We're building sixty small hydrogen fuel cell stacks a year for labs and pilot plants, and I need the bipolar plate that repeats through them, with its seals. Twenty go into each stack, so 1,200 a year. It keeps the hydrogen of one cell from the air of the next, spreads both gases over their electrodes and passes on current and heat. The builders work in gloves, so it must go in as one item, either end up.

The stack's own drawing fixes some things. The outline is 80 x 200 mm, located by guide bars along the edges. Four 13 mm gas ports sit on 48 x 170 mm centres. The plates stand on end, with inlets at the top, and product water must drain out at the bottom. The membranes come in thin film frames between diffusion layers, each 0.25 mm thick once clamped. Every third place holds a water-cooled plate, which takes the heat. A cell may use 6.5 mm of stack length, a plate may weigh 500 g, and the tie rods can spare 8 kN for squeezing seals.

Each cell gives 40 A at about 0.7 V. Keep the current below 0.55 A/cm2 over the flow field, and lose no more than 40 mV per plate, contacts included. A plate shouldn't add more than 2 K to the heat's path. Gas runs at 2 bar gauge, hydrogen up to 0.5 bar above the air, and we leak test at 3 bar. Inside it's warm, wet and slightly acid.

**Design reasoning**

**What the stack asks of one plate**

- Current: 40 A at 0.55 A/cm2 needs at least 73 cm2 of flow field.
- Heat: a cell turns about 1.25 V into 0.7 V of output, so 40 A x 0.55 V = 22 W is lost.
- Air: 40 A uses 0.10 mmol/s of oxygen. At twice the need that is about 1 mmol/s of air, or 9.4 cm3/s at 2 bar gauge and 70 °C. Hydrogen, at 1.2 times its need, is about 2.4 cm3/s.
- Seals: 3 bar in test, and up to 0.5 bar from hydrogen to air.

**Design decisions**

1. **One solid steel plate.** Two stamped foils would be lighter, but need forming dies for only 1,200 pairs a year. Moulded graphite resists acid, but the thin roofs over the gas feeds (decision 4) see about 120 MPa, more than it can bend. I choose 316L, milled on both faces. Its passive film conducts badly, so it gets about 1 µm of chromium nitride by PVD.

2. **Each gas on a diagonal pair of ports.** Turned end for end, the plate must look the same. That puts a gas's inlet and outlet on opposite corners. Everything at one end is repeated at the other by a half turn.

3. **Parallel lanes, 23 a face.** A single serpentine of 23 passes would be 3.2 m long. Air would run through it at about 10 m/s and lose some 0.3 bar, most of the allowed difference between the gases. Parallel lanes lose very little. They are 1.5 mm wide and 0.6 mm deep at 2.6 mm pitch, which leaves ribs of 1.1 mm. The price is a weak push on water drops, so the lanes run straight down.
   - *Air* lanes are open at both ends, into a bay between the port rings.
   - *Hydrogen* lanes are closed in by a border rib. Seven run down the middle and eight on each side, in nested turns. Turns and header are 1.2 mm deep, so that they share the gas more evenly.

4. **Gas passes beneath the port rings.** Every port needs a closed ring of rubber, yet its gas must reach the field. Open slots across the ring would leave the bead unsupported over each gap. Holes drilled in from the plate's edge would need plugs, and a 1 mm hole has only 0.8 mm2. I cut slots 3 mm wide and 1 mm high from the air face and close them with welded covers. In 3 mm2 the air runs at about 3 m/s.
   - The *hydrogen* feed forks under the header. Five 1.2 mm holes lead up, one into the header and one into each of the four inner turns.
   - The *air* feed runs level and opens into the bay. At the outlet its lower side is about 1.5 mm above the foot of the bay and of the port, so water collecting there does not plug it.

5. **The feeds set the thickness.** Roof 0.8 mm, slot 1.0 mm and cover 0.8 mm make 2.6 mm between the two groove floors. With grooves 0.2 mm deep the rim is 3 mm thick. Ribs and port collars rise 1 mm above it on each face, 5 mm in all. A feed 1 mm higher would add about 124 g and use up the cell's 6.5 mm before the membrane is counted.

6. **A tall, soft bead, the same on both faces.** It is 4 mm wide and 1.9 mm high, with a rounded crest. The ribs land on the 0.25 mm diffusion layers and stop the squeeze at 1.45 mm, or 24%. On a bead this tall, 0.1 mm of error in the gap changes the squeeze by only 5 points. Along the sides its 6.4 mm2 section fills 88% of the 5 x 1.45 mm left to it. Upper and lower beads lie in line, so they pinch the film frame and do not shear it. A 0.5 mm steel collar round each bore stops the squeezed ring from creeping into the port.

7. **Rubber moulded onto the plate.** A loose gasket is a second item to place in gloves, and a glued one can lie crooked. Liquid silicone of 60 Shore A goes onto primer. Ten 2 mm holes through the plate join the two beads and even out their filling.

8. **Backing for the film frame.** Hydrogen pushes the frame towards the air side. Six 2 mm posts at 6 mm pitch stand in each air bay to catch it. The air face's raised pad is 66 mm wide and reaches the seal groove, so little air slips past the lanes. It also backs the next plate's hydrogen border rib.

**Making, at 1,200 a year**

- *Plate:* laser-cut from 6 mm sheet, then milled. This asks for channels of one cutter's width, round inside corners and similar cuts on both faces, so that it stays flat.
- *Port covers, two forked and two straight:* laser-cut from 2.5 mm 316L and tumbled. They have 0.1 mm of play a side and lie on a ledge. The weld goes 3 mm deep, through the cover and into the ledge. Only then is the air face milled, so collar, groove and ribs run across the covers without a step.
- *Seal:* injected under vacuum in a hot mould with the plate as insert. The steel shuts on a bare 0.5 mm land beside the bead. At an estimated 17 MPa, a 0.8 mm roof over a 3 mm slot sees 17 x 3² / (2 x 0.8²) = 120 MPa.
- *Bought in:* sheet, silicone, primer and the PVD coating.

**Order of assembly**

1. Cut the blank; mill outline, cover seats, feeds and transfer holes; deburr and degrease.
2. Lay in the four covers and weld them.
3. Mill both faces and the bores.
4. Flush the feeds and leak test the welds with helium at 3 bar.
5. Coat, then prime the grooves.
6. Mould both beads in one shot, trim the gate and post-cure.
7. Test for leaks and contact resistance.

**Check against the brief**

| Target | Verdict |
|---|---|
| 80 x 200 mm, 13 mm ports on 48 x 170 mm | Met |
| One item, either end up | Met |
| 6.5 mm a cell | Met: 5 + 2 x 0.25 = 5.5 mm plus the membrane |
| 500 g | Met: about 450 g |
| 0.55 A/cm2 | Met: 40 A over 58.7 x 139.5 mm is 0.49 |
| 40 mV a plate | To be tested. The steel adds under 1 µΩ; two contacts at an estimated 0.2 to 0.4 mΩ lose 16 to 32 mV |
| 2 K a plate | Met by calculation: 22 W through 3.8 mm of web and the ribs gives about 1 K |
| 8 kN for seals | To be tested: about 2,480 mm2 of bead at an estimated 2.4 MPa is 6.0 kN |
| 2 bar running, 3 bar test | To be tested on every plate |
| Hydrogen 0.5 bar above air | Not shown yet: the film frame's bending between posts and beads must be worked out from its thickness and stiffness |
| Warm, wet, slightly acid | Not shown yet: coated steel, the feeds' walls, which PVD hardly reaches, and silicone need a long soak test before release |
| Water drains | Open: about 1.5 mm stays at the foot of the lower air bay, and nearly 2 mm in the corners between the lower port rings and the side beads. The air feed must come down to the bay's foot and the corners be filled to the height of the rings, unless the buyer, still to be asked, can allow this. Draining of the rest is to be tested |

**Weak spots I accept**

- The lanes' pressure drop is too small to blow out a stubborn drop. The stack will need purging.
- The feed roofs have a thin margin during moulding: 120 MPa against a yield of about 150 MPa in hot 316L. The first shots need checking for dents; if there are any, the injection pressure must come down or the roofs get thicker.
- The forked covers' welds part the two gases, so neither can skip the helium test.
- Milling takes nearly an hour a plate.
- A damaged seal means replacing the whole plate.

design.py (build123d, millimetres) builds the pieces and their assembly, and ends with product, the parts list, where each made piece names the folder of its shop programs. Its other words: joins: how the copies of a body hold; order: each copy with the way it comes from, and how far; part_of: the larger machine; in_place: wound, tied or threaded where it sits; yearly: how many are made in a year; spec: the ratings, loads, sizes and flows of such a product; tools: tool points with their payload.

FILE: design.py
"""Fuel cell bipolar plate: hydrogen on the upper face, air on the lower, a silicone bead on both."""
from functools import cache
from math import radians, sqrt, tan

from build123d import *

# Plate; z = 0 is its middle plane. Mating faces follow the stack's drawing: there is no standard.
# Turned end for end it is the same, so it goes into the stack either way round.
WIDTH, LENGTH, CORNER_R, EDGE_BREAK = 80, 200, 2.5, 0.3
RIM_Z, RIB_Z = 1.5, 2.5  # faces of the rim; tops of ribs and collars
PORT_X, PORT_Y, PORT_D, COLLAR_D = 24, 85, 13, 14

# Hydrogen field: straight lanes between two nests of turns, and a stepped header at each end
LANES, PITCH, CHANNEL_W, CHANNEL_DEPTH = 23, 2.6, 1.5, 0.6
FIELD_Y, HEADER_X, HEADER_STEP, STEP_R = 69, 8.5, 3, 3.5
TURN_RADII = (3, 2, PITCH / 2)  # outermost first
MIDDLE_RIBS, NEST_RIBS = 6, 4
SWEEP_L, SWEEP_ANGLE, SWEEP_R = 3.5, 30, 1.05  # the middle lanes swing aside into the headers
RIB_BEVEL, RIB_BEVEL_ANGLE = 0.2, 30
HEADER_DEPTH = 1.2  # headers and turns are deeper than the lanes, and share the gas evenly

# Air field: straight lanes. Their pad reaches the seal groove, so that little air slips past,
# and backs the next plate's border rib, so that the stack clamps the hydrogen field shut
AIR_CORNER_R = 4.5
# Hydrogen runs above the air's pressure, and presses the MEA frame onto posts between the rings
POST_D, POST_PITCH, POST_Y, POST_COUNT = 2, 6, 82, (3, 2)

# Seal, 60 Shore A: the stack squeezes each bead by 24%, until the ribs bear on diffusion layers 0.25 thick
BEAD_W, BEAD_H, BEAD_R, CROTCH_R = 4, 1.9, 1.7, 0.7
SIDE_X, JOG_Y, JOG_R = 35.5, 70, 3
GROOVE_DEPTH, GROOVE_LAND = 0.2, 0.5  # the mould shuts on the land beside the bead
KEY_D, KEY_PITCH, KEYS = 2, 30, 5  # holes that tie the two beads and even out their filling

# Feeds: slots from the bores, beneath the rings. Their covers lie on ledges and are welded into the blank
# before the air face is milled, so that its collars, seal groove and ribs run on across them.
FEED_W, FEED_H, SEAT_W, COVER_PLAY = 3, 1, 5, 0.2
TRANSFER_D = 1.2  # holes from the hydrogen feed up into the header and the corners of the turns
# The plate stands on end in the stack: the air feed runs level at the foot of its bay, and drains it
AIR_FEED_Y, AIR_COVER_X, AIR_MOUTH_X = 88.5, 13, 6

RIB_W = PITCH - CHANNEL_W
FIELD_X = (LANES - 1) * PITCH / 2
MIDDLE_X, HEADER_Y = MIDDLE_RIBS * PITCH / 2, FIELD_Y + HEADER_STEP
STEP_X = HEADER_X + HEADER_STEP
NEST_X = (MIDDLE_X + FIELD_X) / 2
LANE_Y = FIELD_Y - (len(TURN_RADII) - 0.5) * PITCH
TURNS = [(FIELD_X - MIDDLE_X - 2 * i * PITCH, 2 * (FIELD_Y - i * PITCH), r) for i, r in enumerate(TURN_RADII)]
AIR_WIDTH, AIR_LENGTH = 2 * (SIDE_X - GROOVE_LAND) - BEAD_W, 2 * (HEADER_Y + RIB_W) + CHANNEL_W
RING_R = (COLLAR_D + BEAD_W) / 2
GROOVE_Z = RIM_Z - GROOVE_DEPTH
CREST_Z = GROOVE_Z + BEAD_H
SEAT_DEPTH = RIB_Z - FEED_H / 2
PORTS = GridLocations(2 * PORT_X, 2 * PORT_Y, 2, 2).locations
KEY_HOLES = GridLocations(2 * SIDE_X, KEY_PITCH, 2, KEYS).locations
ENDS = PolarLocations(0, 2).locations

# One end's feeds; each gas has a diagonal pair of ports. The hydrogen feed forks under the header, to both nests
HYDROGEN_PORT, AIR_PORT = Vector(-PORT_X, PORT_Y), Vector(PORT_X, PORT_Y)
TURN_CORNERS = [Vector(NEST_X - w / 2, h / 2) + Vector(r, -r) * (1 - sqrt(0.5)) for w, h, r in TURNS[1:]]
TRANSFERS = [(0, HEADER_Y), *[(side * corner.X, corner.Y) for corner in TURN_CORNERS for side in (1, -1)]]
STEM = Edge.make_line(HYDROGEN_PORT, TURN_CORNERS[-1])
HYDROGEN_FEED = [STEM, STEM.trim(PORT_X / (PORT_X + TURN_CORNERS[-1].X), 1).mirror(Plane.YZ)]
AIR_FEED, AIR_SEAT = ([Edge.make_line((PORT_X, AIR_FEED_Y), (x, AIR_FEED_Y))] for x in (AIR_MOUTH_X, AIR_COVER_X))
POSTS = [Pos(0, POST_Y) * place for place in GridLocations(POST_PITCH, POST_PITCH, *POST_COUNT)]


def bead_plan(grow=0):
    """The rim loop, which steps in before each port, merged with the four rings."""
    x, y = PORT_X + RING_R, PORT_Y + RING_R
    with BuildSketch() as loop:
        with BuildLine():
            FilletPolyline((SIDE_X, 0), (SIDE_X, JOG_Y), (x, JOG_Y + SIDE_X - x), (x, PORT_Y), radius=JOG_R)
            CenterArc((PORT_X, PORT_Y), RING_R, 0, 90)
            Line((PORT_X, y), (0, y))
            mirror(about=Plane.YZ)
            mirror(about=Plane.XZ)
        make_face()
    half = BEAD_W / 2 + grow
    with BuildSketch() as inside:
        offset(loop.sketch, -half)
        with Locations(PORTS):
            Circle(RING_R + half, mode=Mode.SUBTRACT)
        rings = inside.edges().filter_by(GeomType.CIRCLE).group_by(SortBy.RADIUS)[-1]
        fillet(rings.vertices(), CROTCH_R - grow)
    with BuildSketch() as plan:
        offset(loop.sketch, half)
        add(inside.sketch, mode=Mode.SUBTRACT)
        with Locations(PORTS):
            Circle(COLLAR_D / 2, mode=Mode.SUBTRACT)
    return plan.sketch


def field_plan(grow):
    """The hydrogen field, out to so far beyond the middle of its outermost channel."""
    with BuildSketch() as plan:
        with BuildLine():
            Polyline((0, HEADER_Y), (HEADER_X, HEADER_Y), (STEP_X, FIELD_Y))
            FilletPolyline((STEP_X, FIELD_Y), (FIELD_X, FIELD_Y), (FIELD_X, 0), radius=TURN_RADII[0])
            mirror(about=Plane.YZ)
            mirror(about=Plane.XZ)
        make_face()
        offset(amount=grow)
    return plan.sketch


def pad_plan():
    """The hydrogen field with its border rib."""
    with BuildSketch() as plan:
        add(field_plan(CHANNEL_W / 2 + RIB_W))
        fillet(plan.vertices().filter_by(lambda v: STEP_X < abs(v.X) < NEST_X), STEP_R)
    return plan.sketch


def air_pad_plan():
    with BuildSketch() as plan:
        add(pad_plan())
        RectangleRounded(AIR_WIDTH, 2 * (FIELD_Y + RIB_W) + CHANNEL_W, AIR_CORNER_R)
    return plan.sketch


def feed_plan(lines, width):
    with BuildSketch() as plan:
        for line in lines:
            SlotCenterPoint(line @ 0.5, line @ 1, width)
    return plan.sketch


def middle_lanes():
    """The middle line of the channels round one middle rib."""
    x, y, sweep = PITCH / 2, HEADER_Y - SWEEP_L, SWEEP_L * tan(radians(SWEEP_ANGLE))
    end = [Vector(x, y), Vector(x + sweep, HEADER_Y), Vector(sweep - x, HEADER_Y), Vector(-x, y)]
    with BuildSketch() as cell:
        Polygon(*end, *[-point for point in end], align=None)
        fillet(cell.vertices(), SWEEP_R)
    return cell.wire()


def make_body():
    """The plate before its gas passages are cut."""
    with BuildPart() as body:
        with BuildSketch():
            RectangleRounded(WIDTH, LENGTH, CORNER_R)
        extrude(amount=RIM_Z)
        chamfer(body.edges().group_by(Axis.Z)[-1], EDGE_BREAK)
        with BuildSketch(Plane.XY.offset(RIM_Z)):  # seal groove
            add(bead_plan(GROOVE_LAND))
        extrude(amount=-GROOVE_DEPTH, mode=Mode.SUBTRACT)
        with BuildSketch(), Locations(PORTS):  # collars keep the rings out of the ports
            Circle(COLLAR_D / 2)
        extrude(amount=RIB_Z)
        mirror(about=Plane.XY)
        extrude(pad_plan(), amount=RIB_Z, dir=(0, 0, 1))  # pad of the hydrogen field
        extrude(air_pad_plan(), amount=RIB_Z, dir=(0, 0, -1))  # pad of the air field
        with Locations(PORTS):
            Hole(PORT_D / 2)
    return body.part


@cache
def make_weldment():
    """Plate and covers as one, with both fields."""
    top, bottom = Plane.XY.offset(RIB_Z), Plane.XY.offset(-RIB_Z)
    with BuildPart() as weldment:
        add(make_body())
        with BuildSketch(top):  # floor of the hydrogen field
            add(field_plan(CHANNEL_W / 2))
        extrude(amount=-CHANNEL_DEPTH, mode=Mode.SUBTRACT)
        with BuildSketch(top):  # deeper at both ends
            add(field_plan(CHANNEL_W / 2))
            Rectangle(WIDTH, 2 * LANE_Y - CHANNEL_W, mode=Mode.SUBTRACT)
        extrude(amount=-HEADER_DEPTH, mode=Mode.SUBTRACT)
        with BuildSketch(top):  # ribs
            with GridLocations(2 * NEST_X, 0, 2, 1):
                for (w, h, r), (next_w, next_h, next_r) in zip(TURNS, TURNS[1:]):
                    RectangleRounded(w - CHANNEL_W, h - CHANNEL_W, r - CHANNEL_W / 2)
                    RectangleRounded(next_w + CHANNEL_W, next_h + CHANNEL_W, next_r + CHANNEL_W / 2, mode=Mode.SUBTRACT)
                with GridLocations(PITCH, 0, NEST_RIBS, 1):
                    SlotCenterToCenter(2 * LANE_Y, RIB_W, rotation=90)
            with GridLocations(PITCH, 0, MIDDLE_RIBS, 1):
                add(Face(middle_lanes().offset_2d(-CHANNEL_W / 2)))
        extrude(amount=-HEADER_DEPTH)
        for rib in weldment.faces().group_by(Axis.Z)[-1].filter_by_position(Axis.Y, -FIELD_Y, FIELD_Y):
            chamfer(rib.edges(), RIB_BEVEL, angle=RIB_BEVEL_ANGLE, reference=rib)
        with BuildSketch(bottom), GridLocations(PITCH, 0, LANES, 1):  # air channels
            Rectangle(CHANNEL_W, AIR_LENGTH)
        extrude(amount=CHANNEL_DEPTH, mode=Mode.SUBTRACT)
        with BuildSketch(bottom), Locations(ENDS), Locations(POSTS):  # posts
            Circle(POST_D / 2)
        extrude(amount=RIB_Z - RIM_Z)
    return weldment.part


def make_plate():
    bottom = Plane.XY.offset(-RIB_Z)
    with BuildPart() as plate:
        add(make_weldment())
        with BuildSketch(bottom), Locations(ENDS):  # cover seats
            add(feed_plan(HYDROGEN_FEED + AIR_SEAT, SEAT_W))
        extrude(amount=SEAT_DEPTH, mode=Mode.SUBTRACT)
        with BuildSketch(bottom), Locations(ENDS):  # passages; those for air run on past their covers
            add(feed_plan(HYDROGEN_FEED + AIR_FEED, FEED_W))
        extrude(amount=SEAT_DEPTH + FEED_H, mode=Mode.SUBTRACT)
        with BuildSketch(), Locations(ENDS), Locations(TRANSFERS):  # transfer holes
            Circle(TRANSFER_D / 2)
        extrude(amount=RIB_Z, mode=Mode.SUBTRACT)
        with Locations(KEY_HOLES):
            Hole(KEY_D / 2)
    return plate.part


def make_cover(seat):
    """A cover is finished in the plate, and so has the plate's origin."""
    with BuildPart() as cover:
        with BuildSketch(Plane.XY.offset(-RIB_Z)):
            add(feed_plan(seat, SEAT_W - COVER_PLAY))
        extrude(amount=SEAT_DEPTH)
        add(make_weldment(), mode=Mode.INTERSECT)
    return cover.part


def make_long_cover():
    return make_cover(HYDROGEN_FEED)


def make_short_cover():
    return make_cover(AIR_SEAT)


def make_seal():
    with BuildPart() as seal:
        with BuildSketch(Plane.XY.offset(GROOVE_Z)):
            add(bead_plan())
        extrude(amount=BEAD_H)
        fillet(seal.edges().group_by(Axis.Z)[-1], BEAD_R)
        with BuildSketch(Plane.XY.offset(GROOVE_Z)), Locations(PORTS):  # the rings run up to the collars' tops
            Circle(RING_R)
            Circle(COLLAR_D / 2, mode=Mode.SUBTRACT)
        extrude(amount=RIB_Z - GROOVE_Z)
        with BuildSketch(), Locations(KEY_HOLES):
            Circle(KEY_D / 2)
        extrude(amount=GROOVE_Z)
        mirror(about=Plane.XY)  # lower bead
    return seal.part


if __name__ == "__main__":
    plate, seal, long_cover, short_cover = make_plate(), make_seal(), make_long_cover(), make_short_cover()
    middle = Location((0, 0, CREST_Z))
    assembly = Compound(children=[
        middle * plate,  # Plate-1
        *[middle * end * long_cover for end in ENDS],  # Long port cover
        *[middle * end * short_cover for end in ENDS],  # Short port cover
        middle * seal,  # Seal-1
    ])

STEEL, RUBBER = "stainless steel 316L", "silicone LSR"
COVERS = ["Long port cover-1", "Long port cover-2", "Short port cover-1", "Short port cover-2"]
product = {
    "name": "Fuel cell bipolar plate with overmoulded seal",
    "yearly": 1200,  # twenty each for sixty test stacks
    "part_of": "fuel cell stack",
    "pieces": {
        "Plate": {"folder": "plate", "material": STEEL, "finish": "stainless steel"},
        "Long port cover": {"folder": "long_cover", "material": STEEL, "finish": "stainless steel"},
        "Short port cover": {"folder": "short_cover", "material": STEEL, "finish": "stainless steel"},
        "Seal": {"folder": "seal", "material": RUBBER, "finish": "#566f90 rubber"},
    },
    "joins": [
        # By laser, down into the ledge; then milled level and helium leak tested.
        # The welds fill the play and are not drawn
        *[[cover, "Plate-1", "weld"] for cover in COVERS],
        *[["Seal-1", metal, "overmould"] for metal in ["Plate-1", *COVERS]],  # onto primer, which is not drawn
    ],
    "order": [
        {"put": ["Plate-1"]},
        {"put": COVERS, "from": [0, 0, -1], "travel": 10},
        {"put": ["Seal-1"], "in_place": "poured"},  # injected in a shut mould, both beads in one shot
    ],
    "spec": {
        "size": [WIDTH, LENGTH, 2 * CREST_Z], "grams": 450,
        "volts": 0.7, "amps": 40, "watts": 28, "ka": 0.2, "watts_lost": 22,  # of the cell that the plate serves
        # Heat leaves as the current does, straight through the ribs. In every third place the stack has
        # a water-cooled plate of its own, with the same two fields
        "cooling": "separate cooling plates",
        "mates": [["Seal-1", "MEA frame"], ["Plate-1", "gas diffusion layer"], ["Plate-1", "stack guide bar"]],
        "swap": {"pull": [0, 0, 1], "grip": "Plate-1", "live": False, "tools": True},
        # The fields are open until the stack's membrane assemblies close them
        "flows": [{"of": gas, "bar": 2, "in": [-port.X, -port.Y, CREST_Z], "out": [port.X, port.Y, CREST_Z]}
                  for gas, port in [("hydrogen", HYDROGEN_PORT), ("air", AIR_PORT)]],
    },
}
